Walkers, cyclists and families want aerial pictures of their trips without carrying a camera case or meeting the stricter rules for heavier aircraft. They need a foldable camera quadcopter drone that rides in a small belt pouch, is ready within seconds, and holds its place both under open sky and indoors. The pilot must be able to aim the camera from the horizon to straight down during flight. The hand controller is a separate product.

Owners change the battery by hand, charge it from an ordinary USB-C supply and record on a microSD card. They take off from paths and short grass in dry weather, and they land badly now and then.

The maker is a contract manufacturer of plastic consumer electronics. No mould may have more than three side slides, and the assembly line can't adjust aircraft one by one.

| Subject | Target or limit |
|---|---|
| Volume | 50,000 a year |
| Take-off mass, with battery | under 250 g (class C0) |
| Folded, propellers fitted | within 160 × 115 × 65 mm |
| Hover on one charge, still air | 0.36 h |
| Total thrust | at least twice the weight |
| Camera | 4K, aimed through 90° |
| Range in the open | 500 m control, 250 m live picture |
| Hard landing | five times the weight, on one foot |
| Weather | dry, 0 to 40 °C |
| Works cost, with battery | at most €80 |

# The design

**What 250 g leaves**

Mass and hover time pull against each other, so I start there. At 245 g the aircraft weighs 2.4 N, or 0.6 N per rotor. With discs of 125 mm the ideal hover power is 10.7 W in all. Small motors and propellers waste most of what they take, so I allow 8 W for each motor and 6 W for electronics: 4 × 8 + 6 = 38 W. Then 0.36 h needs 13.7 Wh.

Discs of 100 mm would fold more easily, but ideal power rises with 1/diameter. The motors would take 40 W, the total would be 46 W, and the hover would end at 0.30 h. I keep 125 mm.

Two lithium-polymer cells of 1,820 mAh give 2 × 3.8 × 1.82 = 13.8 Wh and weigh 60 g. I put them in series. At full throttle four motors draw 6 A each, so with the electronics about 25 A passes the battery connector, which is rated at 30 A. At a single cell's voltage the same power would need about 50 A.

The motors are bought 1404 outrunners, 9.4 g each with bearings, and drive the propellers directly. Hover takes about 7 mN·m, against 12 rated and 20 at peak. At peak each rotor lifts 1.8 N, so four lift 7.2 N, three times the weight.

**Four long arms in a pouch**

The rotors stand 230 mm apart on the diagonal, so each arm puts its motor 76 to 80 mm from its hinge. Folded end to end along the flanks, two arms and their pods need about 174 mm, which is too long. Side by side at one level, four 18.6 mm pods and the 46 mm waist make 120 mm, which is too wide. So I stack them. The front arms hinge high and fold back; the rear arms hinge low and fold forward. The rear propellers then park under the front shoulders, with just over 1 mm to spare.

The front arms carry legs that reach the ground, and these swing through the place where the open rear arms stand. The rear arms must therefore fold first. I accept that and add no interlock.

The arms are moulded in PA6-GF30 with 0.9 mm walls. An open channel is easy to mould and wire, but twists easily. A glued strip closes it to a box, which makes the front beam roughly a hundred times stiffer in torsion. On the front arms this strip also forms the leg, and the leg holds the antenna, upright and away from the battery.

**Hinges without a rattle**

A plain friction joint loosens with wear, and a screwed lock is slow. I use a sprung cam. Its ridge drops toward a 90° groove that lies 5° past the arm's stop, so the ridge stays on the flank and keeps pressing the arm against the stop. The spring gives 19 N at rest and 23 N over the top. At 3.25 mm mean radius and a friction of 0.2, the arm lets go at 23 × 3.25 × 1.5 = 110 N·mm. The motor's reaction is at most 20 N·mm.

Thrust puts 1.8 N × 80 mm = 144 N·mm on a front hinge, and the fork faces carry it. A 4 mm aluminium pin is pressed into the upper jaw, and an M2 screw pulls the lower jaw onto it. All four corners share pin, cam, spring and ring: one set of tools instead of two, which the €80 calls for.

**Propellers that straighten themselves**

Each blade swings on a 3 mm post and is moulded in PA6-GF30, gated at the root so that the fibres run along it. At 15,000 rpm a 0.9 g blade, with its centre of mass 30 mm out, pulls with about 67 N. The eye has 6.8 mm² of net section, hence 10 MPa on average. The post is worse off: 67 N, 1.1 mm above its root, bends it to about 28 MPa. Fatigue of both must be worked out, then tried at overspeed. The trailing edge is 0.3 mm thick, and the section is full toward it, so that the mould fills. That costs some efficiency.

**Body, heat and boards**

Carbon plate or magnesium would be stiffer, but at this cost and volume the shells are moulded PC-ABS. Walls are mostly 1.2 mm, with 1.0 at the keel and lower flanks and 0.9 in the cover's crown, to save mass. There are three shells: a main body with the upper jaws, a belly with the lower jaws, and a cover. The belly uses all three permitted slides, two for the nose grilles and one for the card slot. The grilles and side meshes are stamped aluminium.

The main board lies under the battery tray and the video board below that. The microSD socket hangs under the video board's right edge, in line with its slot, where a fourth screw would otherwise sit. The camera processor makes 1 W, which a silicone pad leads into an aluminium plate in the belly. Slots bare that plate to the outside air. The satellite receiver sits under the plastic cover, on an aluminium shield. A flow camera looks down through the belly, to hold position indoors.

**Aiming the camera**

A three-axis stabiliser would need two more motors, with their mass and cost. The brief asks for one direction, so one servo tilts the head. Beside the head and driving it directly, the servo would need 19.2 + 16.6 = 35.8 mm before any bracket, more than the 34.8 mm recess. It sits behind instead and drives through two 30-tooth gears, 15 mm between centres. A light torsion spring takes up their backlash, so nobody has to adjust the mesh. The spring asks for up to 3 N·mm; the servo is rated at 15.

The camera hangs on four silicone rings of 0.2 N/mm each. With about 13 g on 0.8 N/mm it swings at 40 Hz, while the rotors hover near 140 Hz, so about a tenth of their shake should pass.

**Wires, battery and assembly**

Three phase wires run through each arm, leave the knuckle by a window, make a loop that takes up the fold, and pass a rubber clamp to the main board. Each front arm adds a coax. The battery slides in from the tail on rails that narrow to 0.1 mm play a side, so its connector is guided before it engages. Two latches hold it.

The body is built upside down: pins, arms, springs, cams and snap rings, then tray and main board. The rings hold the hinges together while the belly is off. The phase wires are soldered with the board beside the body. Camera and video board go into the belly, their leads are plugged in, and the belly closes. The dampers are pulled home from above before the cover goes on. Then come the propellers and, last, the battery.

**Check against the brief**

- Mass: 245 g on paper, but wires, solder and glue may bring it to 249 g. That leaves 1 g for scatter in production, so the tolerances must be added up, and the shells lightened if they exceed it. It is to be tested by weighing. C0 also caps speed at 19 m/s and height at 120 m; the flight controller must limit both.
- Folded size: met at about 139 × 101 mm and under 56 mm high, with the blades laid back. Nothing holds them there yet; a strap must be added.
- Hover: missed. 13.8 / 38 = 0.364 h is reached only by emptying the cells, and an aircraft that runs empty falls. The flight controller therefore lands it by itself once a tenth of the charge is left. That is 1.38 Wh, or 131 s at 38 W, and coming down from 120 m at 2 m/s takes 60 s. The hover then ends after 0.9 × 13.8 / 38 = 0.33 h. To keep the reserve and still hover for 0.36 h takes 15.2 Wh, hence about 6 g more of cells, which would pass 250 g. The buyer must say whether the hover may be shorter. The reserve and the hover time are to be tested.
- Thrust: three times the weight by calculation; to be tested.
- Camera: a 4K module and 90° of tilt, met. The picture rolls with the aircraft.
- Range: to be tested.
- Hard landing: 12 N on a foot 88 mm from the hinge gives 1.06 N·m, or about 100 N on the knuckle's bearing faces, 10.8 mm apart. Beside its boss the upper jaw is 1.1 mm thick: 100 N × 2.3 mm on a strip 12 mm wide gives about 95 MPa, and PC-ABS yields near 55. Missed by this sum; the jaw needs ribs or a thicker deck, and then a test.
- Weather: the open motors and vents suit dry use only; 0 to 40 °C is to be tested.
- Short grass: not shown. The rear blades pass only about 18 mm above flat ground, so longer legs and skids are needed.
- Ready within seconds, and holding its place outdoors and indoors: to be tested.
- USB-C, microSD and battery change by hand: met.
- Slides and adjustment: met; no mould has more than three slides, and the gear centres are fixed.
- Cost: not costed; a priced parts list is needed before release. The shared hinges, moulded shells, bought motors and single camera axis serve it.

Two more weak spots remain. The motor screws lie behind the glued strips, so a failed motor means a new arm and fresh soldering. The latch pads stand slightly proud of the tail's corners, where fingers need them.

design.py (build123d, millimetres) builds the pieces and their assembly, and ends with product, the parts list, where each made piece names the folder of its shop programs. Its other words: bodies: what moves as one, the first standing still; joins: how the copies of a body hold; joints: a tree, each at 0 in the pose drawn; after: joints that move first; holds_by: the pair that keeps a setting, or hand, or load; stops: copies that meet at the end of a range; couples: gears, screws, belts and cables; followers: pushed along until they touch; springs: their two ends; cables: drawn only; order: each copy with the way it comes from, and how far; show: about six seconds of the product at work; comes_out: pulls right out; limbs: a latch, tab or flap that bends as part of its piece; yearly: how many are made in a year; spec: the ratings, loads, sizes and flows of such a product; drives: what moves each axis; tools: tool points with their payload; balances: it walks, flies, swims or balances. Part 1 of 3:

FILE: design.py
"""Folding camera quadcopter, 245 g. x is its left, y points to the tail, z is up from the tips of the legs."""

import functools
import math

from build123d import *


SIDES = (1, -1)
WALL, THIN, DRAFT = 1.2, 1.0, 1.0
FAR = 200  # reach of cutting blocks

# Screws: shank, head diameter, head height, pilot hole, clearance hole
ST14, ST17 = (1.4, 2.7, 1.16, 1.1, 1.6), (1.7, 3.2, 1.41, 1.35, 1.9)
M16, M2 = (1.6, 3.2, 1.3, 1.6, 1.8), (2, 4, 0.8, 2, 2.2)  # the M2 has a wafer head
SHANK, HEAD, HEAD_H, PILOT, CLEAR = range(5)

# Arm hinges, the same at all four corners
FRONT_PIVOT, REAR_PIVOT = (23, -28.3), (27, 30)
FRONT_JAW_Z, REAR_JAW_Z = 33.5, 8.6  # upper faces of the lower jaws
FRONT_OPEN, REAR_OPEN = -25.3, 30.5  # direction of the left arms
FRONT_FOLD, REAR_FOLD, SLOT_RELIEF = 116.2, -117, 1.5  # a folded front arm stops with its pod on the flank
KNUCKLE_R, KNUCKLE_H, FORK_PLAY, KNUCKLE_ROOF = 7.4, 10, 0.2, 1.6
FORK_H = KNUCKLE_H + FORK_PLAY
PIN_D, PIN_PLAY, PIN_PRESS, PIN_GRIP, PIN_SEAT, PIN_THREAD, PIN_DRILL, PIN_CHAMFER = 4, 0.15, 0.1, 3.2, 2.2, 5.5, 7, 0.3
COLLAR_D, COLLAR_H = 5.8, 0.6  # the pin is pressed in up to its collar, which also takes the spring's thrust
RING_WIRE, RING_GROOVE_D, RING_GROOVE_R, RING_Z, RING_ROOM = 0.8, 3.2, 0.5, 0.5, (5.2, 0.7)  # DIN 7993-A 4 and its recess in the cam
CAM_R, CAM_H, CAM_PLAY, HUB_TUBE_R = 3.9, 2.2, 0.15, 4.95
KEY_W, KEY_R, KEY_PLAY, KEYWAY_H = 2.4, 4.9, 0.25, 4.3  # two keys on the cam, 1.6 degrees of play each way
RIDGE_H, RIDGE_APEX, GROOVE_APEX, OVERTRAVEL = 1.0, 1.2, 1.05, 5  # 90 degree detent that lies past each stop
CAM_LIFT = RIDGE_APEX - GROOVE_APEX + CAM_R * math.sin(math.radians(OVERTRAVEL))
SPRING_D, SPRING_WIRE, SPRING_COILS, SPRING_FREE = 6.6, 0.8, 3, 8.7  # 20 N, for a detent of 0.11 N m
SPRING_FITTED = FORK_H - KNUCKLE_ROOF - CAM_LIFT - CAM_H
SEAT_D, PIVOT_FLOOR, PIN_BOSS_D, PIN_L = 9.8, 1.1, 7.2, PIN_SEAT + FORK_H + PIN_GRIP
PIVOT_WELL_D, WIRE_WINDOW_W, WIRE_WINDOW_Z = 4.4, 11.4, 4.6

# Arms, along x from the pivot, z from the knuckle's underside
ARM_W, ARM_WALL, ARM_EDGE, POD_R, POD_BLEND, POD_GAP_R = 9.6, 0.9, 0.7, 9.3, 7, 10.1
MOTOR_SINK, POD_FLOOR, STRIP_T, TONGUE_X, WIRE_NOTCH_W = 2.5, 1.2, 1.2, 8.8, 4
POD_SCREW, POD_WELL_D, POD_WELL_H, POD_BOSS_H = (3, 4.5), 3.1, 1.5, 2.4
FRONT = dict(motor=(79.5, -8.4), beam_y=-5.2, bottom=-0.7, top=9.5, pod_top=7.9, step=19, pod_turn=-16, window=180, window_h=4.6)
REAR = dict(motor=(75.7, 1.6), beam_y=0.5, bottom=-2.4, top=9.1, pod_top=7, step=15, pod_turn=7, window=-132, window_h=3.4)
GUSSET_X, HEEL_X = 13, 4
LAP = (0.9, 1.5)  # ribs of the closing strip, glued to the arm's walls
ROOT_NOTCH, ROOT_NOTCH_X = (2, 0.6), 11.4  # up the front face of a rear arm
GROOVE_XS, GROOVE_W, GROOVE_DEPTH, GROOVE_SLANT = (56.4, 62.6), 0.5, 0.25, 10
# Leg sections, out from the motor: height above the floor, inner face, outer face, width
LEG_TIP, LEG_KNEE = (0.8, 6.4, 10.2, 8), (FRONT_JAW_Z + FORK_PLAY + FRONT["bottom"] + STRIP_T, 5.7, 12.2, 11)
LEG_CREASE, LEG_RIDGE = (36.3, 5.75, 12.15, 10.9), (41.2, 5.8, 8.6, 9)
LEG_EDGE, LEG_HOLLOW_Z = 0.7, 6
LEG_PAD = 1  # the floor is doubled from the leg to this far past the motor's axis
FOOT = (3, 6.4, 0.8)
ANTENNA, ANTENNA_Z = (0.6, 4.4, 22), 9

# Motor 1404 (stator 14 x 4), z from the pod's floor
BELL_D, BELL_Z, BELL_H, BELL_WALL, BELL_ROOF, BELL_VENT_R = 18, 2.8, 6.7, 0.6, 1.6, (4.4, 7.3)
MAGNETS, MAGNET = 12, (0.9, 3.2, 5)
STATOR_D, TEETH, STACK_Z, STACK_H = 14.4, 9, 3.1, 4
BASE_D, BASE_H, BASE_PCD, SHAFT_D = 12, 2.2, 9, 2
BEARING_D, BEARING_H, BEARING_TUBE_D = 5, 2, 6.2
BELL_TOP = BELL_Z + BELL_H

# Propeller, z from the top of the bell
BLADE_PIVOT, HUB_SCREW_R, HUB_END_R, HUB_EAR_R = 5, 5, 3.5, 2.5
HUB_PLATE_H, HUB_GAP, HUB_CAP_H, HUB_FLOOR, HUB_EAR_H, SHAFT_PLAY = 2, 2.2, 1.8, 0.9, 1.7, 0.1
HUB_DIAMOND, SHAFT_RECESS = HUB_SCREW_R * math.sqrt(2) + 2 * HUB_EAR_R, (4.6, 3, 0.5)
POST_D, POST_PLAY, ROOT_R, ROOT_T, NECK_W, NECK_L = 3, 0.2, 3.3, 2, 5.2, 4.2  # post and root
BLADE_FOLD, BLOCK_L = 94, 6.4
HUB_BLOCK = (2 * (BLADE_PIVOT - NECK_W / 2 / math.sin(math.radians(BLADE_FOLD)) + BLOCK_L / 2 / math.tan(math.radians(BLADE_FOLD))), BLOCK_L)  # ends the swing of the blades
ROOT_Z = HUB_PLATE_H + HUB_GAP / 2
BLADE_POSTS, HUB_EARS = [(side * BLADE_PIVOT, 0) for side in SIDES], [(0, side * HUB_SCREW_R) for side in SIDES]
# Blade sections from its pivot: x, leading edge y and z, trailing edge y and z, thickness
BLADE = [(3.6, 2.3, 0.1, -2.3, -0.1, 1.6), (6, 2.9, 0.4, -2.8, -0.5, 1.6), (8.5, 4.8, 1.1, -4.3, -2, 1.5), (12, 6.2, 1.5, -5.6, -3.4, 1.4), (17, 6.5, 1.4, -6.7, -4.2, 1.3),
         (24, 6.6, 1, -7.3, -4.3, 1.2), (32, 6.3, 0.5, -7.1, -4, 1.15), (40, 5.7, 0, -6.2, -3.5, 1.1), (47, 4.9, -0.4, -4.7, -3, 1), (53, 4.1, -0.8, -2.9, -2.5, 0.9), (57.7, 3.3, -1.1, -1.3, -2.2, 0.8)]
BLADE_CAMBER, BLADE_EDGE = 0.04, 0.3  # thickness of the trailing edge
AEROFOIL = [(0.03, 0.6), (0.12, 0.9), (0.32, 1), (0.6, 0.97), (0.85, 0.84), (0.95, 0.58)]  # shares of chord and thickness; its tail is full enough to fill
ROTOR_ANGLES = {"front left": 34, "front right": 46.4, "rear left": 131.5, "rear right": 64}
BLADE_SWINGS = {"front right": (36, 0)}

# Body: levels of its seams and floors
BELLY_Z, WAIST_Z, NOSE_SEAM_Z, TAIL_SEAM_Z = 5, REAR_JAW_Z + FORK_H, 44.8, 46.5
NOSE_Y, TAIL_Y, TAIL_CORNER_Y = -74.4, 58.7, 50.5
STEP_Y, RAMP_Y = (-12, -4), (-22, -15)
SHOULDER_DECK_Z = FRONT_JAW_Z + FORK_H
LOWER_SEAM = [(-FAR, FRONT_JAW_Z), (STEP_Y[0], FRONT_JAW_Z), (STEP_Y[1], WAIST_Z), (FAR, WAIST_Z)]
UPPER_SEAM = [(-FAR, NOSE_SEAM_Z), (RAMP_Y[0], NOSE_SEAM_Z), (RAMP_Y[1], TAIL_SEAM_Z), (FAR, TAIL_SEAM_Z)]
DECK_T, NOSE_WALL = NOSE_SEAM_Z - SHOULDER_DECK_Z, 1.7
WAIST_X, FLANK_LEAN, FLANK_TAPER = 22.9, 0.055, 0.02


def flank(y, z):
    """A point on the left flank, which leans in and narrows to the tail."""
    return (WAIST_X - FLANK_LEAN * (z - WAIST_Z) - FLANK_TAPER * (y - STEP_Y[1]), y, z)


def across(p, q):
    """The facet that runs straight across the body through two points (y, z)."""
    return ((0, *p), (10, *p), (0, *q))


# Corners of the left half of the body; a facet is given by three of them
NOSE_TOP, NOSE_LOW, BROW_TOP = (16.5, NOSE_Y, 46), (15.1, -73.5, 36), (28.6, -63.4, 46)
BROW_LOW, SHOULDER_LOW, ARMPIT = (29.6, -60.5, FRONT_JAW_Z), (33.2, -24.2, FRONT_JAW_Z), (22.4, -15, FRONT_JAW_Z)
SHOULDER_TOP, SHOULDER_HEM = (32.4, -24.3, 46), (31.9, -23.6, 29.9)
UNDERSIDE = [NOSE_LOW[1:], (-65, 33.3), (-44, 30.3), (-30, 29.2), (0, 29.1)]
CHIN_TOP, CHIN_LOW, CHIN_INNER, CHIN_SIDE, SCOOP = (21.3, -47.6, 30.7), (19.1, -35, 9.1), (14.8, -35, 9.1), (19.1, -25, 9.1), (19.1, -10, 9.1)
BELLY_FRONT, BELLY_CORNER, BELLY_TAIL = (16.4, -24.4, BELLY_Z), (16.4, 53.2, BELLY_Z), (14.4, 57, BELLY_Z)
TAIL_LOW, TAIL_TOP = (17.4, TAIL_Y + 0.4, WAIST_Z), (14.8, TAIL_Y - 0.1, 50)

IN_NOSE, IN_HULL, IN_KEEL, IN_FORK = (0, -40, 38), (0, 20, 25), (0, -15, 20), (24, 38, 15)  # points inside the facets
NOSE_FACE = across(NOSE_TOP[1:], NOSE_LOW[1:])
GRILLE_FACE = (NOSE_TOP, BROW_TOP, NOSE_LOW)
NOSE = [NOSE_FACE, GRILLE_FACE]
SHOULDER_UPPER = [(BROW_LOW, SHOULDER_LOW, SHOULDER_TOP), (SHOULDER_LOW, ARMPIT, SHOULDER_TOP)]
SHOULDER_LOWER = [(BROW_LOW, SHOULDER_LOW, SHOULDER_HEM), (SHOULDER_LOW, ARMPIT, SHOULDER_HEM), *map(across, UNDERSIDE, UNDERSIDE[1:]), across((-13, 30), (-12.8, 40))]
FLANK = (flank(STEP_Y[1], WAIST_Z), flank(TAIL_CORNER_Y, WAIST_Z), flank(STEP_Y[0], FRONT_JAW_Z))
HULL_UPPER = [FLANK, (flank(TAIL_CORNER_Y, WAIST_Z), TAIL_LOW, TAIL_TOP), across(TAIL_LOW[1:], TAIL_TOP[1:]), across((-26, 0), (-25, 60))]
BELLY = across(BELLY_FRONT[1:], BELLY_TAIL[1:])
KEEL = [across(CHIN_TOP[1:], CHIN_LOW[1:]), across(CHIN_LOW[1:], BELLY_FRONT[1:]), (CHIN_TOP, CHIN_LOW, CHIN_SIDE), (CHIN_SIDE, SCOOP, BELLY_FRONT), BELLY, across((0, 0), (1, 40))]
HULL_LOWER = [(FLANK[0], FLANK[2], SCOOP), (FLANK[0], FLANK[1], (16.4, -4, BELLY_Z)), (FLANK[1], TAIL_LOW, BELLY_TAIL), across(TAIL_LOW[1:], BELLY_TAIL[1:]), across((TAIL_Y, 0), (TAIL_Y + 0.2, WAIST_Z)),
              BELLY, across((-20, 0), (-21, 40))]

# Rear forks
FORK_PLAN, FORK_CORNER_R = [(14, 8.6), (36.2, 24.6), (36.2, 41.4), (14, 41.4)], 4
FORK_UPPER = [((23.3, 15.3, WAIST_Z), (36.2, 24.6, WAIST_Z), (23.3, 18.2, 30.7)), ((26, 20, 25.3), (26, 40, 25.3), (35, 30, 23.5)), ((33.5, 20, 23.8), (33.5, 40, 23.8), (36.2, 30, 22))]
RAIL_UPPER = [FORK_UPPER[0], ((26.2, 20, WAIST_Z), (25.4, 49, WAIST_Z), (25, 20, 30)), ((25, 20, 30), (24.3, 49, 30), (21, 30, 31.3)), across((49.3, WAIST_Z), (48.8, 30))]
RAIL_LOWER = [((26.2, 20, WAIST_Z), (25.4, 49, WAIST_Z), (25.4, 20, 9)), ((25, 30, 8), (25, 49, 8.4), (16.4, 40, 5.2)), across((49.3, WAIST_Z), (47.8, 8)), across((36, 0), (35.5, 30)), BELLY]
# What backs the stops of the arms: a rib behind the front one, a wedge behind the open rear one, and a prop from the shut one to the tray
STOP_RIB_Y, STOP_WEDGE, STOP_PROP_Y = -44.4, [(25.2, 37), (35.6, 37), (35.6, 41), (25.2, 41)], 14.4
SKID_Z, SKID_X = 2.2, (21.5, 24.7)
FORK_LOWER = [((23.3, 15.5, 7.7), (35, 24, 7.7), (23, 20.5, SKID_Z)), across((20, SKID_Z), (40, SKID_Z)), ((SKID_X[1], 20, SKID_Z), (SKID_X[1], 40, SKID_Z), (34, 30, 4.4)),
              ((34, 20, 4.4), (34, 40, 4.4), (36, 30, 7.6)), ((SKID_X[0], 20, SKID_Z), (SKID_X[0], 40, SKID_Z), (16, 30, 5.4)), across((41.2, 7.7), (38, SKID_Z))]

# Top cover: y, then its height on the centre line and at each of CROWN_XS
CROWN_XS = (15.8, 21.5, 35)
CROWN = [(-76, 45.6, 45.5, 45.4, 45.2), (-64, 47.4, 46.8, 46.3, 45.3), (-50, 49.4, 48.6, 47.6, 45.5), (-36, 51, 50, 48.6, 45.8), (-20, 52.2, 51.1, 48.7, 46.1),
         (-4, 52.9, 51.7, 47.9, 43), (12, 53.1, 51.8, 47.4, 40), (28, 52.8, 51.5, 47, 39), (44, 52.2, 51, 46.7, 39), (60, 50.9, 49.8, 46, 39)]
SPINE = [(-76, 15, 45.9), (-58, 13.6, 48.7), (-40, 12.1, 51.2), (-22, 10.5, 53), (-4, 8.8, 54), (15, 6.9, 54.4), (33.6, 5, 54.1)]  # y, half width, height
SPINE_BEVEL, SPINE_ROOT, COVER_T = 1.5, 3, 0.9
TAIL_ROUND_AT, TAIL_ROUND_R = (52, 44.6), 7.4  # y, z of the axis of the cover's rounded end
TAIL_BEAD_X, TAIL_BEAD = 13.4, 0.4  # the rounded end lies sunk between two beads
NOSE_SCREW, NOSE_JOINT_Z = (13.4, -70.3), 40.4
SHOULDER_SCREW, SHOULDER_JOINT_Z = (23.7, -43.5), 35.5
BOSS_D, WELL_D = 3.8, 3.6
# With the nose screws out, the cover slides back up its ramp and off four hooks
COVER_HOOKS, COVER_HOOK, COVER_TOE, COVER_SLIDE = [(17.9, -12), (17.9, 44)], (0.9, 2.8, 2.3), 1.2, 1.5
RAMP_SLOPE = (TAIL_SEAM_Z - NOSE_SEAM_Z) / (RAMP_Y[1] - RAMP_Y[0])

# Openings and trim
RECESS_X, RECESS_Y, RECESS_Z, RECESS_R = 17.4, -64.9, 16.2, 2.5
SILL_X, SILL_Y, SILL_Z = (4, 13), -36.2, 18.4  # two tabs behind the recess, with the flat cable between them
GRILLE_RECESS = [(1, -2.3), (15.3, -2.3), (17.2, -7.4), (17.4, -11.7), (10.8, -11.9), (0.6, -9.1)]  # on the corner facet, from its top front corner
GRILLE = [(5, -2.5), (15.2, -2.5), (17.1, -7.4), (17.3, -11.6), (10.8, -11.8), (4.7, -10.1)]
VENT = [(20.8, 45.2), (37.5, 44.8), (40.6, 42.4), (40.8, 40.3), (22.6, 40.8)]  # y, z
MESH_T, MESH_LAP, GRILLE_SINK, VENT_SINK, VENT_DRAFT = 0.3, 0.8, 0.7, 0.7, 5
MESH_HOLE, MESH_PITCH = 0.8, 1.3  # coarse enough to punch
BELLY_GROOVES, BELLY_PITCH, BELLY_GROOVE, BELLY_FLOOR_Z = 16, 2, (1, 0.9), 6.8  # ribs as wide as the grooves
FACET_WALLS = {**dict.fromkeys(KEEL + HULL_LOWER[:2], THIN), GRILLE_FACE: NOSE_WALL, BELLY: BELLY_FLOOR_Z - BELLY_Z}  # keel and lower flanks are thin
BELLY_VENTS, BELLY_VENT_XS = [(-22, -16), (38, 50)], (3, 7, 11)  # stretches of the grooves that go through
COOLING_SLOTS = [(-13.5, -1), (1, 13.5)]  # two more bare the heat spreader to the outside air
FLOW_Y, ISLAND, LAMP_X, LAMP_D, FLOW_D, PIPE_D = 27.8, (20.6, 7), 6.6, 4.6, 3.8, 3.6
ISLAND_RIM, ISLAND_SINK = 0.5, 0.3  # rims round the island and its lamps
TAIL_LAMP, TAIL_LAMP_Y = (19, 4), 54.2
CARD_SLOT, CARD_Y, NAIL_NOTCH = (12.4, 2), -12, (10, 1.2)  # microSD, push-push, in the right flank
CARD_SOCKET, CARD_POCKET = (14.6, 14, 1.8), (13.6, 11.2, 1.2)  # under the right edge of the video board

# Decks and boards
NOSE_DECK, NOSE_DECK_Y, NOSE_DECK_Z, DECK_WINDOW = (23, 38), -43, 40.4, (14, 15)
DAMPERS = [(6.5, -55.5), (6.5, -29.5)]
DAMPER_NECK, DAMPER_KNOB, DAMPER_TAIL = 3, (4, 1.2), (1.4, 4.8)
DAMPER_L, DAMPER_W, DAMPER_WALL = 6.8, 4, 0.8  # a ring of 40 Shore A, 0.2 N/mm: the camera swings at 40 Hz, the rotors hover at 140
GNSS, GNSS_Y, SHIELD = (18, 18, 6), -43, (20, 20, 0.3)
TOP_OPENING, TOP_OPENING_Y, SHOULDER_WINDOW, SHOULDER_WINDOW_AT = (30, 54), 22.5, (10, 14), (20.5, -55)
TRAY_Z, TRAY_T, TRAY_X, TRAY_Y, TRAY_WALL_Z, TRAY_WALL_END = 19, 1.2, 18, -20.3, 24.5, 26.5
TRAY_RAIL_Z, TRAY_RAIL_END = 21.4, 56  # low rails run on under the latches to the mouth
TRAY_PLAYS = [(0, 0.1), (9, 0.1), (13, 0.3), (71, 0.3), (76, 0.9)]  # distance from the pack's nose, play each side
TRAY_SCREWS = [(19, 0), (19, 21)]
MAIN_BOARD, MAIN_BOARD_Y, MAIN_BOARD_Z, MAIN_SCREWS = (34, 78, 0.8), 13.5, 15.4, [(13.5, -4), (13.5, 48.5)]
VIDEO_BOARD, VIDEO_BOARD_Y, VIDEO_BOARD_Z, VIDEO_SCREWS = (32, 41, 0.8), 0, 10.8, [(13, -17.2), (13, 17.2), (-13, 17.2)]
SPREADER, SPREADER_Y, ENCODER, ENCODER_Y = (28, 29.6, 0.5), 0, (10, 10, 1.2), 4
THERMAL_PAD = (*ENCODER[:2], 2.75)  # squeezed by a sixth
CLAMP_W, CLAMP_L, CLAMP_BORE, CLAMP_SLIT = 3.6, 3, 1.6, 0.6  # grips the three wires of a motor, 1.9 across, which are pushed in from the side
FRONT_CLAMP, REAR_CLAMP = (12.3, TRAY_Y - CLAMP_W / 2 + 0.03, TRAY_WALL_Z - CLAMP_L), (15, 34.6, MAIN_BOARD_Z - CLAMP_W / 2)
FLOW_CAMERA, BARO_FOAM, BARO_AT, SIGNAL_SOCKET = (8, 8, 6.4), (6, 6, 3), (0, 46.5), (6, 4.25, 2.9)
SIGNAL_PLUG, SOCKET_MOUTH = (5, 2, 2.8), 4.6  # JST SH: what stands out of the socket, and how far from the socket's origin it ends
SIGNAL_WAYS, SATELLITE_WAYS, SIGNAL_PITCH = 4, 6, 1  # the satellite module's plug fits no other socket
LEAD_WINDOW, LEAD_Y, LEAD_NOTCH = (7.4, 5.4), -27.6, (6, 8)  # the deck passes that plug, and the camera plate its lead

# Battery pack
CELL, CELL_Y, CELL_PAD = (30, 60, 9), 18.5, (29, 18, 1)  # size 903060
CELL_TAB, TAB_X, TAB_SLOT, TAB_BOARD = (6, 2.4, 0.2), 7.5, (6.6, 0.8), (28, 17.8, 0.8)
TAB_SLOTS = [(i * TAB_X, j * CELL[2] / 2) for j in (-1, 1) for i in (-1, 1)]
TAB_BOARD_Y = CELL_Y + CELL[1] / 2 + CELL_PAD[2] + TAB_BOARD[2]  # its rear face
POLE_X, POLE_H, POLE_D, SENSE_D = 12, 2, 1.6, 0.6  # two angled copper pins and a sense wire, from the tab board down into the battery board
PACK_X, PACK_Y, PACK_Z, PACK_RIM_Z, PACK_TOP = 16.6, -19, 20.5, 21.6, 44.8  # 1.8 over the cells, a tenth, to swell into
PACK_BOARD, PACK_BOARD_Y, PACK_BOARD_Z, LEDGE_L, LEDGE_YS = (28, 75, 0.8), 19.8, 23.2, 7, (-12, 9, 30, 51)
PACK_SOCKET, PACK_BLADES, PACK_BLADE, BLADE_PITCH, BLADE_LEAD_IN = (14, 6.4, 4.6), 6, (0.5, 5, 2.6), 2, 0.4
USB, USB_OPENING = (8.94, 7.3, 3.26), (9.2, 3.4)  # USB-C receptacle
BUTTON_D, BUTTON_L, BUTTON_X, LEVEL_XS, LEVEL_D = 3.2, 1.9, -9.5, (7.3, 9.1, 10.9, 12.7), 1
LATCH_X, LATCH_T, LATCH_Y, LATCH_TOP, BARB, CATCH_X, CATCH_Y = 18.5, 1.9, (29, 55), 29.4, 0.85, 20.45, 47.6
GRIP_RIBS, GRIP_PITCH, GRIP_RIB = 3, 1.65, (0.9, 0.9)
PACK_FLOOR_Z = PACK_BOARD_Z + PACK_BOARD[2]
CONTACT_Z, PLUG_Y, PLUG_L = PACK_FLOOR_Z + PACK_SOCKET[2] / 2, PACK_Y - 2.8, 5.2
TAIL_FACE = Plane((0, TAIL_Y, 0), x_dir=(-1, 0, 0), z_dir=(0, 1, 0))  # seen from behind
BUTTON_Z, LEVEL_Z = PACK_FLOOR_Z + 1.9, PACK_FLOOR_Z + 0.9

# Camera
TILT_Y, TILT_Z, TILT_RANGE = -56.5, 22, 90
HEAD_W, HEAD_R, HEAD_L, HEAD_WALL, FACE_H, FACE_R = 19.2, 8, 11.8, 1.1, 15.2, 3.2
LENS_D, LENS_RING_D, RIDGE_PITCH, RIDGE_STEP, RIDGES = 6.8, 10.4, 0.62, 0.16, 6
TRUNNION_D, TRUNNION_FLATS, TRUNNION_PLAY = 4, 2.8, 0.2
HEAD_SCREW, SENSOR_BOARD, SENSOR_Y, FLEX_SLOT = (5.9, 3.7), (15.6, 1, 11.4), -2.4, (7, 1)
# A torsion spring on the right trunnion keeps the gears on one flank: 3 N mm level, 1.7 looking down
BIAS_WIRE, BIAS_R, BIAS_TURNS, BIAS_PITCH, BIAS_LEG, BIAS_BEND, BIAS_PRELOAD = 0.3, 2.6, 6, 0.35, 5, 0.5, 210
BIAS_X, BIAS_POST_D, TRUNNION_END, TRUNNION_SLOT = -11.3, 1.6, -14.3, (1, 1.4)
BIAS_HOOK = math.degrees(math.asin(BIAS_BEND / (BIAS_R - BIAS_BEND)))  # the inner leg crosses the axis at this angle
BIAS_SLANT = math.degrees(math.asin((TRUNNION_SLOT[0] - BIAS_WIRE) / TRUNNION_D))  # and lies aslant in its slot
BIAS_PLANE = Plane((BIAS_X, TILT_Y, TILT_Z), x_dir=(0, 1, 0), z_dir=(-1, 0, 0)).rotated((BIAS_HOOK + BIAS_SLANT, 0, 0))
CHEEK_R, CHEEK_X, CHEEK_WALL, CHEEK_OUT, CAP_RIM, CAP_DOME = 10.8, 10, 1.1, 14.7, 1.2, 0.8
SNAP_WINDOW, SNAP_X, SNAP_W, SNAP_BARB = (2, 4.2), 12.3, 3.4, 0.4
HOOK_T, HOOK_ARM, HOOK_POST, KEEPER_R, GEAR_PRESS = 1, 50, 15, (6.6, 7.6), 0.1  # arm and post in degrees
BAR_Y, BAR_Z, PLATE_Z, PLATE_T = -63.7, 30.6, 34.2, 1
CRADLE_TOP, CRADLE_BACK, CRADLE_SCREWS = 36.4, -26, [(-61, 33.8), (-43.6, 18.6)]
PLATE_Y, PLATE_TABS, PLATE_TAB_W, PLATE_PRESS = (-58.9, -26.2), (-54, -30), 4, 0.08
MODULE, GEAR_TEETH, BACKLASH, GEAR_X, GEAR_W, SERVO_RISE = 0.5, 30, 0.1, 11.4, 2.2, 26
SERVO, SERVO_TOP_X, SERVO_LUG_X, SERVO_LUG_PITCH = (16.6, 16.2, 8.3), 9, 5.2, 19.8
GEAR_CENTRES = MODULE * GEAR_TEETH
SERVO_Y, SERVO_Z = TILT_Y + GEAR_CENTRES * math.cos(math.radians(SERVO_RISE)), TILT_Z + GEAR_CENTRES * math.sin(math.radians(SERVO_RISE))
SERVO_MID_Y = SERVO_Y + (SERVO[1] - SERVO[2]) / 2
TILT_AT, SERVO_AT = (TILT_Y, TILT_Z), (SERVO_Y, SERVO_Z)
SERVO_LUGS = [(SERVO_MID_Y + side * SERVO_LUG_PITCH / 2, SERVO_Z) for side in SIDES]
WALL_OUT = CHEEK_X + CHEEK_WALL
HEAD_SCREWS = [(side * HEAD_SCREW[0], side * HEAD_SCREW[1]) for side in SIDES]
CAP_R, HOOK_R, HOOK_CATCH = CHEEK_R - 0.4, CHEEK_R - CHEEK_WALL - 0.15, SNAP_X + SNAP_WINDOW[0] / 2 - CHEEK_OUT - 0.1

BOTTOM, TOP = (Align.CENTER, Align.CENTER, Align.MIN), (Align.CENTER, Align.CENTER, Align.MAX)
CUT, KEEP, ASIDE = Mode.SUBTRACT, Mode.INTERSECT, Mode.PRIVATE


def both(*points):
    """Points on the left side, with their twins on the right."""
    return [(side * p[0], *p[1:]) for p in points for side in SIDES]


def turned(point, angle, about=(0, 0)):
    c, s = math.cos(math.radians(angle)), math.sin(math.radians(angle))
    return (about[0] + c * point[0] - s * point[1], about[1] + s * point[0] + c * point[1])


def upright(face):
    return face if face.normal_at().Z > 0 else -face


def outline(points, radius=0):
    face = upright(Face(Wire.make_polygon(points)))
    return face.fillet_2d(radius, face.vertices()) if radius else face


def box_outline(w, h, at=(0, 0), radius=0):
    return outline([(at[0] + i * w / 2, at[1] + j * h / 2) for i, j in ((-1, -1), (1, -1), (1, 1), (-1, 1))], radius)


def disc(d, at=(0, 0)):
    return Face(Wire.make_circle(d / 2, Plane((*at, 0))))


def inset(face, by):
    return Face(face.outer_wire().offset_2d(-by, Kind.INTERSECTION))


def raised(sketch, z0, z1, draft=0, mode=Mode.ADD, on=Plane.XY):
    """Extrudes a sketch on a plane from level z0 to z1; draft narrows it on the way, or widens it if negative."""
    faces, height = sketch if isinstance(sketch, list) else sketch.faces(), abs(z1 - z0)
    if draft < 0:
        return raised([inset(f, height * math.tan(math.radians(draft))) for f in faces], z1, z0, -draft, mode, on)
    solids = [Solid.extrude_taper(upright(f), (0, 0, height), draft) if draft else Solid.extrude(f, (0, 0, height)) for f in faces]
    solids = [(s if s.center().Z * (z1 - z0) > 0 else s.mirror(Plane.XY)).moved(on.offset(z0).location) for s in solids]
    if mode != ASIDE:
        return add(solids, mode=mode)
    return solids[0] if len(solids) == 1 else Compound(solids)


def pegs(places, d, z0, z1, draft=0, mode=Mode.ADD, on=Plane.XY):
    """Round bosses or holes of diameter d at level z0, which draft narrows toward z1."""
    tip, way = d / 2 - abs(z1 - z0) * math.tan(math.radians(draft)), on.z_dir * math.copysign(1, z1 - z0)
    seats = [Plane(on.from_local_coords((*p, z0)), z_dir=way) for p in places]
    solids = [Solid.make_cone(d / 2, tip, abs(z1 - z0), s) if draft else Solid.make_cylinder(d / 2, abs(z1 - z0), s) for s in seats]
    return solids if mode == ASIDE else add(solids, mode=mode)


def below(seam, drop=0):
    """All that lies under a seam line (y, z), right across the body."""
    section = Face(Wire.make_polygon([(-FAR, y, z - drop) for y, z in [*seam, (seam[-1][0], -FAR), (seam[0][0], -FAR)]]))
    return Solid.extrude(section, (2 * FAR, 0, 0))


def facet_plane(facet, inside):
    a, b, c = map(Vector, facet)
    normal = (b - a).cross(c - a).normalized()
    return Plane(a, z_dir=normal if normal.dot(a - Vector(inside)) > 0 else -normal)


def faceted(facets, inside, wall=0, stock=None):
    """The block round the point inside that the facets bound, less a wall. Without stock it is the same on both sides."""
    block = stock or Solid.make_box(90, 160, 70, Plane((-45, -85, -5)))
    for facet in facets:
        for corners in [facet] if stock or facet[0][0] == facet[2][0] == 0 else [facet, [(-x, y, z) for x, y, z in facet]]:
            thick = FACET_WALLS.get(facet, WALL) * wall / WALL
            block = block.split(facet_plane(corners, inside).offset(-thick), Keep.BOTTOM)
    return block


def pair(shape):
    return [shape, shape.mirror(Plane.YZ)]


def handed(part, side):
    return part if side > 0 else part.mirror(Plane.XZ)


def arm_of(front):
    return FRONT if front else REAR


def seam_line(front):
    """The lower edge of an arm's walls (x, z): level with the knuckle, then on the closing strip."""
    arm = arm_of(front)
    seam = arm["bottom"] + STRIP_T
    return [(-FAR, 0), (arm["step"], 0), (arm["step"] + max(-seam, 0), seam), (FAR, seam)]


def under(line):
    """All that lies under a line (x, z) along an arm."""
    return raised(outline([*line, (FAR, -FAR), (-FAR, -FAR)]), -FAR, FAR, mode=ASIDE, on=Plane.XZ)


def tangent_point(point, way):
    """Where a line from the point touches the knuckle."""
    angle = math.degrees(math.atan2(point[1], point[0]) + way * math.acos(KNUCKLE_R / math.hypot(*point)))
    return turned((KNUCKLE_R, 0), angle)


def root_corners(front):
    """The beam's outline from its far end round the root: the front beam passes ahead of its pivot, on a heel and a gusset."""
    arm = arm_of(front)
    low, high, end = arm["beam_y"] - ARM_W / 2, arm["beam_y"] + ARM_W / 2, arm["motor"][0]
    if not front:
        return [(end, high), (0, high), (0, low), (end, low)]
    return [(end, high), (GUSSET_X, high), tangent_point((GUSSET_X, high), 1), (0, 0), tangent_point((HEEL_X, low), -1), (HEEL_X, low), (end, low)]


@functools.cache
def arm_plan(front):
    motor = arm_of(front)["motor"]
    with BuildSketch() as plan:
        add(outline(root_corners(front)))
        Circle(KNUCKLE_R)
        with Locations(Location(motor, 180)):
            Circle(POD_R)
        fillet([v for v in plan.vertices() if abs(math.dist((v.X, v.Y), motor) - POD_R) < 0.01], POD_BLEND)
    return plan.face()


def pod_points(front, points):
    """Points given in the pod's own directions, which follow the leg."""
    arm = arm_of(front)
    return [turned(p, arm["pod_turn"], arm["motor"]) for p in points]


def pod_screws(front):
    return pod_points(front, [(POD_SCREW[0], side * POD_SCREW[1]) for side in SIDES])


def motor_screws(front):
    return pod_points(front, [turned((BASE_PCD / 2, 0), 120 * k) for k in range(3)])


def leg_loft(sections, wall=0):
    faces = [box_outline(outer - inner - 2 * wall, w - 2 * wall, ((inner + outer) / 2, 0), 0.3 if wall > 0 else LEG_EDGE - wall) for z, inner, outer, w in sections]
    place = Location((*FRONT["motor"], -FRONT_JAW_Z - FORK_PLAY), FRONT["pod_turn"])
    return Solid.make_loft([(place * Pos(0, 0, s[0]) * f).outer_wire() for f, s in zip(faces, sections)], ruled=True)


def leg_section(z):
    end = LEG_TIP if z < LEG_KNEE[0] else LEG_CREASE
    return tuple(a + (z - LEG_KNEE[0]) / (end[0] - LEG_KNEE[0]) * (b - a) for a, b in zip(LEG_KNEE, end))


def leg_notch():
    return leg_loft([LEG_KNEE, LEG_CREASE], -0.1)


def leg_hollow(wall=THIN):
    return leg_loft([leg_section(LEG_HOLLOW_Z - THIN + wall), LEG_CREASE], wall)


def arm_room(front, wall=ARM_WALL):
    """The wire channel, with the hollows of knuckle and pod."""
    arm = arm_of(front)
    with BuildPart() as room:
        raised(inset(arm_plan(front), wall), min(arm["bottom"] + STRIP_T, 0) - 0.5, arm["top"] - wall, DRAFT)
        pegs([arm["motor"]], 2 * (POD_GAP_R + wall), arm["pod_top"] - MOTOR_SINK - POD_FLOOR * wall / ARM_WALL, KNUCKLE_H, -DRAFT, CUT)
    return room.part


def wire_notch(front):
    """The motor's leads pass the pod's rim and the end of the beam."""
    arm = arm_of(front)
    notch, low = box_outline(6, WIRE_NOTCH_W, (arm["motor"][0] - POD_R - 0.5, (arm["motor"][1] + arm["beam_y"]) / 2)), arm["pod_top"] - MOTOR_SINK - POD_FLOOR
    return [raised((notch & disc(2 * POD_GAP_R, arm["motor"])).faces(), low, KNUCKLE_H, -0.6, ASIDE),
            raised((notch - disc(2 * POD_GAP_R - 0.6, arm["motor"])).faces(), low - 0.5, arm["top"] - ARM_WALL - 0.1, 0.6, ASIDE)]


def wire_window(front, reach=9):
    on = Plane((0, 0, WIRE_WINDOW_Z), x_dir=(*turned((0, 1), arm_of(front)["window"]), 0), z_dir=(*turned((1, 0), arm_of(front)["window"]), 0))
    return raised(box_outline(WIRE_WINDOW_W, arm_of(front)["window_h"], radius=0.4), 2.4, reach, -DRAFT, ASIDE, on)


def grooves(z0, z1, plan_inset):
    """The two grooves round a front arm."""
    slant = math.tan(math.radians(GROOVE_SLANT)) * ARM_W
    bands = [outline([(x + i * GROOVE_W / 2 + j * slant, FRONT["beam_y"] + j * ARM_W) for i, j in ((-1, -1), (1, -1), (1, 1), (-1, 1))]) for x in GROOVE_XS]
    keep = raised(box_outline(FAR, ARM_W - 2 * GROOVE_DEPTH, (0, FRONT["beam_y"])), z0, z1, plan_inset, ASIDE)
    return raised(bands, -2, KNUCKLE_H + 1, mode=ASIDE).cut(keep)


@functools.cache
def left_arm(front):
    arm = arm_of(front)
    motor, seam, floor = [arm["motor"]], arm["bottom"] + STRIP_T, arm["pod_top"] - MOTOR_SINK
    with BuildPart() as p:
        raised(arm_plan(front), min(seam, 0), arm["top"], DRAFT)
        fillet(p.faces().sort_by(Axis.Z)[-1].edges(), ARM_EDGE)
        add(under(seam_line(front)), mode=CUT)
        pegs(motor, 2 * POD_GAP_R, arm["pod_top"], KNUCKLE_H, -DRAFT, CUT)
        if front:
            add(grooves(0, arm["top"] - GROOVE_DEPTH, DRAFT), mode=CUT)
            add(leg_loft([LEG_CREASE, LEG_RIDGE]))
        add(arm_room(front), mode=CUT)
        if not front:
            face_y = arm["beam_y"] - ARM_W / 2
            raised(box_outline(ROOT_NOTCH[0] + 2, 1, (ROOT_NOTCH_X, face_y + ARM_WALL)), arm["top"] - ARM_WALL, STRIP_T + 0.2, 0.5)
            raised(box_outline(ROOT_NOTCH[0], 2 * ROOT_NOTCH[1], (ROOT_NOTCH_X, face_y)), 0, KNUCKLE_H, -DRAFT, CUT)
        # Knuckle: the tube for spring and cam, and the window for the wires
        add(wire_window(front), mode=CUT)
        pegs([(0, 0)], 2 * HUB_TUBE_R, 0, arm["top"] - 0.5, -0.5)
        pegs([(0, 0)], SEAT_D + 2, arm["top"] - 0.5, KNUCKLE_H)
        pegs([(0, 0)], 2 * (CAM_R + CAM_PLAY), 0, KNUCKLE_H - KNUCKLE_ROOF, 0.5, CUT)
        raised(box_outline(KEY_W + KEY_PLAY, 2 * HUB_TUBE_R + 0.4), 0, KEYWAY_H, 0.5, CUT)
        pegs([(0, 0)], PIN_D + PIN_PLAY, 0, KNUCKLE_H, mode=CUT)
        pegs([(0, 0)], PIN_D + 1, KNUCKLE_H, KNUCKLE_H - 0.45, 45, CUT)
        # Pod: the motor's seat, its wire notch and the screws
        pegs(motor, 2 * (POD_R - ARM_WALL - 0.1), KNUCKLE_H, floor, DRAFT, CUT)
        add(wire_notch(front), mode=CUT)
        pegs(pod_screws(front), 3.4, floor - POD_FLOOR, arm["bottom"] + POD_BOSS_H, DRAFT)
        pegs(pod_screws(front), ST14[PILOT], -2, floor, mode=CUT)
        pegs(motor_screws(front), M16[CLEAR], 0, floor, mode=CUT)
        pegs(motor, BEARING_D, 0, floor, mode=CUT)
        if front:
            add(leg_notch(), mode=CUT)
    return p.part


@functools.cache
def left_strip(front):
    """Glued in, it closes the wire channel to a box. Its tongue lies in the fork, and the front one carries the leg."""
    arm = arm_of(front)
    (start, seam), lane = seam_line(front)[2], ARM_W - 2 * ARM_WALL - 0.3
    with BuildPart() as p:
        raised(arm_plan(front), seam, arm["bottom"], DRAFT)
        raised(box_outline(FAR, FAR, (start + 0.1 - FAR / 2, 0)), -3, 3, mode=CUT)
        chamfer(p.faces().sort_by(Axis.Z)[0].edges(), ARM_EDGE)
        if front:
            add(grooves(arm["bottom"] + GROOVE_DEPTH, KNUCKLE_H, 0), mode=CUT)
            add(leg_loft([LEG_TIP, LEG_KNEE, LEG_CREASE]))
            add(leg_hollow(), mode=CUT)
            pad = outline(pod_points(front, [(x, side * POD_R) for x, side in ((-LEG_PAD, -1), (LEG_KNEE[1] + THIN / 2, -1), (LEG_KNEE[1] + THIN / 2, 1), (-LEG_PAD, 1))]))
            raised((pad & disc(2 * (POD_R - ARM_WALL - 0.25), arm["motor"])).faces(), seam, arm["bottom"] + POD_BOSS_H)
            raised(outline(pod_points(front, [(4, -3), (8, -3), (8, 3), (4, 3)])), arm["bottom"] + POD_BOSS_H, KNUCKLE_H, mode=CUT)
        tongue = [(TONGUE_X, 0), (arm["step"] + 0.1, 0), *[(start + 0.1, seam)] * (seam < 0), (start + 2.5, min(seam, 0)), (arm["step"] + 1.2, STRIP_T), (TONGUE_X, STRIP_T)]
        raised(outline(tongue), -arm["beam_y"] - lane / 2, -arm["beam_y"] + lane / 2, on=Plane.XZ)
        rib_x = (arm["step"] + 5, arm["motor"][0] - POD_R - 6)
        raised([box_outline(rib_x[1] - rib_x[0], LAP[0], (sum(rib_x) / 2, arm["beam_y"] + side * (lane - LAP[0]) / 2)) for side in SIDES], seam, seam + LAP[1])
        pegs(pod_screws(front), POD_WELL_D + 1.8, seam, arm["bottom"] + POD_BOSS_H, DRAFT)
        pegs(pod_screws(front), POD_WELL_D, arm["bottom"], arm["bottom"] + POD_WELL_H, DRAFT, CUT)
        pegs(pod_screws(front), ST14[CLEAR], -3, 4, mode=CUT)
    return p.part


def make_front_arm_left():
    return left_arm(True)


def make_front_arm_right():
    return handed(left_arm(True), -1)


def make_rear_arm_left():
    return left_arm(False)


def make_rear_arm_right():
    return handed(left_arm(False), -1)


def make_front_leg_left():
    return left_strip(True)


def make_front_leg_right():
    return handed(left_strip(True), -1)


def make_rear_strip_left():
    return left_strip(False)


def make_rear_strip_right():
    return handed(left_strip(False), -1)


def make_foot():
    with BuildPart() as p:
        with BuildSketch():
            RectangleRounded(*FOOT[:2], 0.8)
        extrude(amount=FOOT[2])
    return p.part


def make_hinge_pin():
    """Tapped M2 from below. It ties the two jaws together, so the shells don't carry the spring."""
    with BuildPart() as p:
        Cylinder(PIN_D / 2, PIN_L, align=BOTTOM)
        chamfer(p.edges().filter_by(GeomType.CIRCLE), PIN_CHAMFER)
        pegs([(0, 0)], COLLAR_D, PIN_SEAT + FORK_H, PIN_SEAT + FORK_H + COLLAR_H)
        with Locations((0, 0, PIN_SEAT + RING_Z)):
            Torus(RING_GROOVE_D / 2 + RING_GROOVE_R, RING_GROOVE_R, mode=CUT)
        pegs([(0, 0)], M2[SHANK], 0, PIN_THREAD, mode=CUT)
        pegs([(0, 0)], 1.6, 0, PIN_DRILL, mode=CUT)
    return p.part


def make_hinge_ring():
    """Keeps cam, spring and arm on the pin while the belly is off."""
    with BuildPart() as p:
        Torus((RING_GROOVE_D + RING_WIRE) / 2, RING_WIRE / 2)
        Box(PIN_D, 1, 2 * RING_WIRE, align=(Align.MIN, Align.CENTER, Align.CENTER), mode=CUT)
    return p.part

def vee(apex, depth, length):
    """A 90 degree prism along x, point down; apex is the height of its point, and depth cuts the point off."""
    flat = apex - depth
    section = [(-flat, -depth), (flat, -depth), (apex + 0.5, 0.5), (-apex - 0.5, 0.5)] if flat else [(0, -apex), (apex + 0.5, 0.5), (-apex - 0.5, 0.5)]
    return raised(outline(section), -length / 2, length / 2, mode=ASIDE, on=Plane.YZ)


def make_hinge_cam():
    with BuildPart() as p:
        pegs([(0, 0)], 2 * CAM_R, 0, CAM_H)
        add(vee(RIDGE_APEX, RIDGE_H, 3 * CAM_R))
        pegs([(0, 0)], 2 * CAM_R, -RIDGE_APEX, CAM_H, mode=KEEP)
        raised(box_outline(KEY_W, 2 * KEY_R), 0, CAM_H)
        chamfer(p.faces().sort_by(Axis.Z)[-1].edges(), 0.3)
        pegs([(0, 0)], PIN_D + PIN_PLAY, -RIDGE_APEX, CAM_H, mode=CUT)
        pegs([(0, 0)], RING_ROOM[0], -RIDGE_APEX, RING_ROOM[1], mode=CUT)
    return p.part


def make_hinge_spring():
    with BuildPart() as p:
        Cylinder(SPRING_D / 2, SPRING_FITTED, align=BOTTOM)
        Cylinder(SPRING_D / 2 - SPRING_WIRE, SPRING_FITTED, align=BOTTOM, mode=CUT)
    return p.part


def make_antenna():
    with BuildPart() as p:
        Box(*ANTENNA, align=BOTTOM)
    return p.part


def make_motor_stator():
    with BuildPart() as p:
        Cylinder(BASE_D / 2, BASE_H, align=BOTTOM)
        Cylinder(BEARING_TUBE_D / 2, STACK_Z + STACK_H + 0.4, align=BOTTOM)
        with BuildSketch(Plane.XY.offset(STACK_Z)):
            Circle(STATOR_D / 2)
            Circle(STATOR_D / 2 - 0.6, mode=CUT)
            with PolarLocations(STATOR_D / 2, TEETH, 180 / TEETH):
                Rectangle(2, 1.2, mode=CUT)
            with PolarLocations(STATOR_D / 3, TEETH):
                Rectangle(STATOR_D / 3.4, 1.2)
        extrude(amount=STACK_H)
        pegs([(0, 0)], BEARING_D, 0, BELL_TOP, mode=CUT)
        with PolarLocations(BASE_PCD / 2, 3):
            Cylinder(M16[SHANK] / 2, BASE_H, align=BOTTOM, mode=CUT)
    return p.part


def make_motor_winding():
    with BuildPart() as p:
        with Locations((0, 0, STACK_Z + STACK_H / 2)), PolarLocations(5.1, TEETH):
            Box(2.4, 2.6, STACK_H + 1.2)
        fillet(p.edges().filter_by(lambda e: abs(e.length - 2.4) < 0.01), 0.6)
        with Locations((0, 0, STACK_Z + STACK_H / 2)), PolarLocations(5.1, TEETH):
            Box(3, 1.2, STACK_H, mode=CUT)
        pegs([(0, 0)], 8.4, STACK_Z - 0.6, STACK_Z - 0.1)
        pegs([(0, 0)], BEARING_TUBE_D, 0, STACK_Z, mode=CUT)
    return p.part


def make_motor_bearing():
    with BuildPart() as p:
        Cylinder(BEARING_D / 2, BEARING_H, align=BOTTOM)
        Hole(SHAFT_D / 2 + 0.02)
    return p.part


def make_motor_bell():
    """Bell, magnets and shaft."""
    with BuildPart() as p:
        pegs([(0, 0)], BELL_D, BELL_Z, BELL_TOP)
        chamfer(p.faces().sort_by(Axis.Z)[-1].edges(), 0.4)
        pegs([(0, 0)], BELL_D - 2 * BELL_WALL, BELL_Z, BELL_TOP - BELL_ROOF, mode=CUT)
        with Locations((0, 0, BELL_TOP - BELL_ROOF)), PolarLocations(BELL_D / 2 - BELL_WALL - MAGNET[0] / 2 + 0.05, MAGNETS):
            Box(*MAGNET, align=TOP)
        with BuildSketch(Plane.XY.offset(BELL_TOP)) as vents:
            Circle(BELL_VENT_R[1])
            Circle(BELL_VENT_R[0], mode=CUT)
            with PolarLocations(0, 2, angular_range=180):
                Rectangle(BELL_D, 4, mode=CUT)
            fillet(vents.vertices(), 0.5)
        extrude(amount=-BELL_ROOF, mode=CUT)
        pegs(HUB_EARS, M16[SHANK], BELL_TOP - BELL_ROOF, BELL_TOP, mode=CUT)
        pegs([(0, 0)], SHAFT_D, -0.7, BELL_TOP + HUB_PLATE_H + HUB_GAP + HUB_CAP_H - 0.2)
        pegs([(0, 0)], 3.6, -0.6, -0.1)
        pegs([(0, 0)], 3, BELL_TOP - BELL_ROOF, STACK_Z + STACK_H + 0.45)
    return p.part


def make_hub_plate():
    with BuildPart() as p:
        with BuildSketch():
            SlotCenterToCenter(2 * BLADE_PIVOT, 2 * HUB_END_R)
            RectangleRounded(HUB_DIAMOND, HUB_DIAMOND, HUB_EAR_R, rotation=45)
        extrude(amount=HUB_PLATE_H)
        raised(box_outline(*HUB_BLOCK), HUB_PLATE_H, HUB_PLATE_H + HUB_GAP)
        pegs(BLADE_POSTS, 2 * ROOT_R + 0.3, HUB_PLATE_H, HUB_PLATE_H + HUB_GAP, mode=CUT)
        pegs(BLADE_POSTS, POST_D, HUB_PLATE_H, HUB_PLATE_H + HUB_GAP)
        chamfer(p.edges().group_by(Axis.Z)[-1].filter_by(GeomType.CIRCLE), 0.15)
        pegs(BLADE_POSTS, ST14[PILOT], 0, HUB_PLATE_H + HUB_GAP, mode=CUT)
        pegs([(0, 0)], SHAFT_D + SHAFT_PLAY, 0, HUB_PLATE_H + HUB_GAP, mode=CUT)
        pegs(HUB_EARS, M16[HEAD] + 0.2, HUB_PLATE_H, HUB_EAR_H, mode=CUT)
        raised([box_outline(9, 4, (0, y * 1.3)) for _, y in HUB_EARS], HUB_EAR_H, HUB_PLATE_H, mode=CUT)
        pegs(HUB_EARS, M16[CLEAR], 0, HUB_PLATE_H, mode=CUT)
    return p.part


def make_hub_cap():
    with BuildPart() as p:
        with BuildSketch():
            SlotCenterToCenter(2 * BLADE_PIVOT, 2 * HUB_END_R - 0.4)
        extrude(amount=HUB_CAP_H)
        fillet(p.faces().sort_by(Axis.Z)[-1].edges(), 0.6)
        with BuildSketch(Plane.XY.offset(HUB_CAP_H)):
            SlotOverall(*SHAFT_RECESS[:2], rotation=90)
        extrude(amount=-SHAFT_RECESS[2], mode=CUT)
        pegs(BLADE_POSTS, ST14[HEAD] + 0.3, HUB_CAP_H, HUB_FLOOR, mode=CUT)
        pegs(BLADE_POSTS, ST14[CLEAR], 0, HUB_CAP_H, mode=CUT)
        pegs([(0, 0)], SHAFT_D + SHAFT_PLAY, 0, HUB_CAP_H, mode=CUT)
    return p.part


def camber_point(row, share, rise=0):
    """A point on a blade section's mean line, from the leading edge at 0 to the trailing edge at 1."""
    x, lead_y, lead_z, trail_y, trail_z, _ = row
    arch = 4 * share * (1 - share) * BLADE_CAMBER * max(lead_y - trail_y - NECK_W, 0) * 1.5
    return Vector(x, lead_y + share * (trail_y - lead_y), lead_z + share * (trail_z - lead_z) + arch + rise)


def blade_section(row):
    """From the trailing edge over the back, round the nose and along the face."""
    halves = [(share, full * row[5] / 2) for share, full in AEROFOIL] + [(1, BLADE_EDGE / 2)]
    stations = [(share, 1, half) for share, half in halves[::-1]] + [(0, 0, 0)] + [(share, -1, half) for share, half in halves]
    points = [camber_point(row, share, side * half) for share, side, half in stations]
    curve = Edge.make_spline(points, parameters=[1 - side * math.sqrt(share) for share, side, _ in stations])
    return Wire([curve, Edge.make_line(points[-1], points[0])])


@functools.cache
def make_blade_ccw():
    with BuildPart() as p:
        with BuildSketch(Plane.XY.offset(-ROOT_T / 2)):
            Circle(ROOT_R)
            Rectangle(NECK_L, NECK_W, align=(Align.MIN, Align.CENTER))
        extrude(amount=ROOT_T)
        add(Solid.make_loft([blade_section(row) for row in BLADE]))
        Hole((POST_D + POST_PLAY) / 2)
    return p.part


def make_blade_cw():
    return handed(make_blade_ccw(), -1)


def fork_block(facets, z, wall):
    """One jaw of the left rear fork, from the seam up or down to z."""
    plan = outline(FORK_PLAN)
    plan = plan.fillet_2d(FORK_CORNER_R, plan.vertices().group_by(Axis.X)[-1])
    stock = raised(inset(plan, wall) if wall else plan, WAIST_Z - math.copysign(0.5, z - WAIST_Z), z, DRAFT, ASIDE).solid()
    return faceted(facets, IN_FORK, wall, stock)


def rail_block(facets, wall):
    return faceted(facets, IN_FORK, wall, Solid.make_box(20, 60, 40, Plane((15, 0, 0))))


@functools.cache
def upper_skin(wall=0):
    """Shoulders and flanks above the lower seam."""
    shoulders = faceted(SHOULDER_UPPER + [across((-13, 30), (-13.2, 40))], IN_NOSE, wall)
    return shoulders.fuse(faceted(HULL_UPPER, IN_HULL, wall))


@functools.cache
def behind_nose(wall):
    return faceted(NOSE + SHOULDER_LOWER[2:5], IN_NOSE, wall)


def nose_end():
    return raised(box_outline(FAR, 50, (0, NOSE_Y - 5)), 0, 60, mode=ASIDE)


@functools.cache
def upper_forks(wall=0):
    return pair(fork_block(FORK_UPPER, 32, wall)) + pair(rail_block(RAIL_UPPER, wall))


def chin_notch(wall):
    """Takes the lower left corner off the chin, under a level ledge."""
    block = raised(box_outline(20, 20, CHIN_SIDE[:2]), 0, CHIN_LOW[2] + wall, mode=ASIDE)
    return block.split(facet_plane((CHIN_INNER, CHIN_SIDE, BELLY_FRONT), IN_KEEL).offset(-wall), Keep.TOP)


@functools.cache
def lower_skin(wall=0):
    """Nose, chin, belly and lower jaws."""
    shoulders = faceted(NOSE + SHOULDER_LOWER, IN_NOSE, wall)
    return shoulders.fuse(faceted(KEEL, IN_KEEL, wall).cut(*pair(chin_notch(wall))), faceted(HULL_LOWER, IN_HULL, wall), *pair(fork_block(FORK_LOWER, 0, wall)), *pair(rail_block(RAIL_LOWER, wall))).clean()


def crown(drop=0):
    sections = []
    for y, middle, *heights in CROWN:
        slope = [(x - drop / 3, y, z - drop) for x, z in zip(CROWN_XS, heights)] + [(CROWN_XS[-1] - drop / 3, y, 30)]
        rim = Wire.make_polygon(slope + [(-x, y, z) for x, y, z in slope[::-1]], close=False)
        sections.append(Wire([*rim.edges(), Edge.make_three_point_arc((-slope[0][0], *slope[0][1:]), (0, y, middle - drop), slope[0])]))
    return Solid.make_loft(sections)


def spine(drop=0):
    def half(y, w, z):
        w -= drop / 3
        return [(w + SPINE_BEVEL * SPINE_ROOT, y, z - drop - SPINE_ROOT), (w, y, z - drop)]

    ridge = Solid.make_loft([Wire.make_polygon(half(*row) + [(-x, y, z) for x, y, z in half(*row)[::-1]]) for row in SPINE])
    (root_r, y, root_z), (top_r, _, top_z) = half(*SPINE[-1])
    return [ridge, Solid.make_cone(root_r, top_r, top_z - root_z, Plane((0, y, root_z)), 180)]


@functools.cache
def cover_body(wall=0):
    drop = COVER_T * wall / WALL
    with BuildPart() as p:
        add(crown(drop))
        add(spine(drop))
        add(upper_skin(wall), mode=KEEP)
        nose = [across((NOSE_Y + 0.1, NOSE_SEAM_Z), (NOSE_Y + 0.3, 50)), ((16.4, NOSE_Y + 0.1, NOSE_SEAM_Z), (28.6, -63.2, NOSE_SEAM_Z), (16.3, NOSE_Y + 0.3, 50))]
        add(faceted(nose, IN_NOSE, wall), mode=KEEP)
        corner = box_outline(20, 20, (TAIL_ROUND_AT[0] + 10, TAIL_ROUND_AT[1] + 10)) - disc(2 * (TAIL_ROUND_R - wall), TAIL_ROUND_AT)
        raised(corner, -FAR, FAR, mode=CUT, on=Plane.YZ)
    return p.part


def hook_throat(y, x0, x1):
    """The gap between a hook's toe and the seam, in which the deck lies."""
    root, reach = TAIL_SEAM_Z - DECK_T - 0.05, 2 * COVER_TOE
    return raised(outline([(y + 0.1, root), (y + 0.1, TAIL_SEAM_Z), (y - reach, TAIL_SEAM_Z), (y - reach, root - (reach + 0.1) * RAMP_SLOPE)]), x0, x1, mode=ASIDE, on=Plane.YZ)


def make_top_cover():
    under_cover = cover_body(WALL / 2)
    with BuildPart() as p:
        add(cover_body())
        add(cover_body(WALL), mode=CUT)
        add(below(UPPER_SEAM), mode=CUT)
        sunk = box_outline(20, 20, (TAIL_ROUND_AT[0] + 10, TAIL_ROUND_AT[1] + 10)) - disc(2 * TAIL_ROUND_R, (TAIL_ROUND_AT[0] - TAIL_BEAD, TAIL_ROUND_AT[1]))
        raised(sunk, -TAIL_BEAD_X, TAIL_BEAD_X, mode=CUT, on=Plane.YZ)
        pegs(both(NOSE_SCREW), BOSS_D, 46, NOSE_JOINT_Z, DRAFT)
        pegs(both(NOSE_SCREW), ST17[PILOT], NOSE_JOINT_Z, 45.6, mode=CUT)
        for x, y in both(*COVER_HOOKS):
            rib = raised(box_outline(COVER_HOOK[0], COVER_HOOK[1] + COVER_TOE, (x, y + (COVER_HOOK[1] - COVER_TOE) / 2)), TAIL_SEAM_Z - COVER_HOOK[2], 56, -0.5, ASIDE)
            add((rib & under_cover) - hook_throat(y, -FAR, FAR))
    return p.part


def fork_slot(front):
    """The room that a left arm sweeps. Its open end is a stop, and so is the shut end of a rear one."""
    pivot, start, fold = (FRONT_PIVOT, FRONT_OPEN, FRONT_FOLD + SLOT_RELIEF) if front else (REAR_PIVOT, REAR_OPEN, REAR_FOLD)
    corners = root_corners(front)
    if front:
        open_side, shut_side = [(-4, corners[-1][1]), (40, corners[-1][1])], [(40, corners[0][1]), *corners[1:3]]
    else:
        open_side, shut_side = [corners[1], (40, corners[0][1])], [(40, corners[-1][1]), corners[2]]
    points = [turned(c, start, pivot) for c in open_side] + [turned((50, 0), start + fold / 2, pivot)] + [turned(c, start + fold, pivot) for c in shut_side]
    z = FRONT_JAW_Z if front else REAR_JAW_Z
    fan = raised(outline(points), z, z + FORK_H, DRAFT if front else -DRAFT, ASIDE)
    return fan.fuse(*pegs([pivot], 2 * KNUCKLE_R + 0.8, z, z + FORK_H, DRAFT if front else -DRAFT, ASIDE))


def flank_plane(depth=0):
    """On the left flank, or that far under it; its x and y run nearly along the body's y and z."""
    normal = facet_plane(FLANK, IN_HULL).z_dir
    return Plane(flank(0, 0), x_dir=(-FLANK_TAPER, 1, 0), z_dir=normal).offset(-depth)


def grille_plane(depth=0):
    return Plane(NOSE_TOP, x_dir=Vector(BROW_TOP) - Vector(NOSE_TOP), z_dir=facet_plane(GRILLE_FACE, IN_NOSE).z_dir).offset(-depth)


def nose_deck_well(wall=0):
    return raised(box_outline(NOSE_DECK[0] + 2 * wall, NOSE_DECK[1] + 2 * wall, (0, NOSE_DECK_Y), 2 + wall), NOSE_SEAM_Z - wall / 4, NOSE_DECK_Z + WALL - wall, 3, ASIDE)


def tray_boss_bores():
    return pegs(both(*TRAY_SCREWS), 2.2, TAIL_SEAM_Z, TRAY_Z + TRAY_T + 5.5, 0.5, ASIDE)


def vent_cuts(reach=0.5):
    """The seat of the left side mesh, and the opening behind it."""
    return [raised(vent_outline(), -VENT_SINK, reach, -VENT_DRAFT, ASIDE, flank_plane()), raised(inset(outline(VENT), MESH_LAP), -VENT_SINK, -WALL - 0.1, VENT_DRAFT, ASIDE, flank_plane())]


def grille_cuts():
    """The seat of the left grille, and the opening behind it. Both are open to the front."""
    steps = ((outline(GRILLE_RECESS, 0.5), 0, GRILLE_SINK), (inset(outline(GRILLE), MESH_LAP), GRILLE_SINK, NOSE_WALL + 0.1))
    return [raised(face, -top, -floor, mode=ASIDE, on=grille_plane()) & Solid.extrude(grille_plane(top) * face, (0, 5, 0)) for face, top, floor in steps]
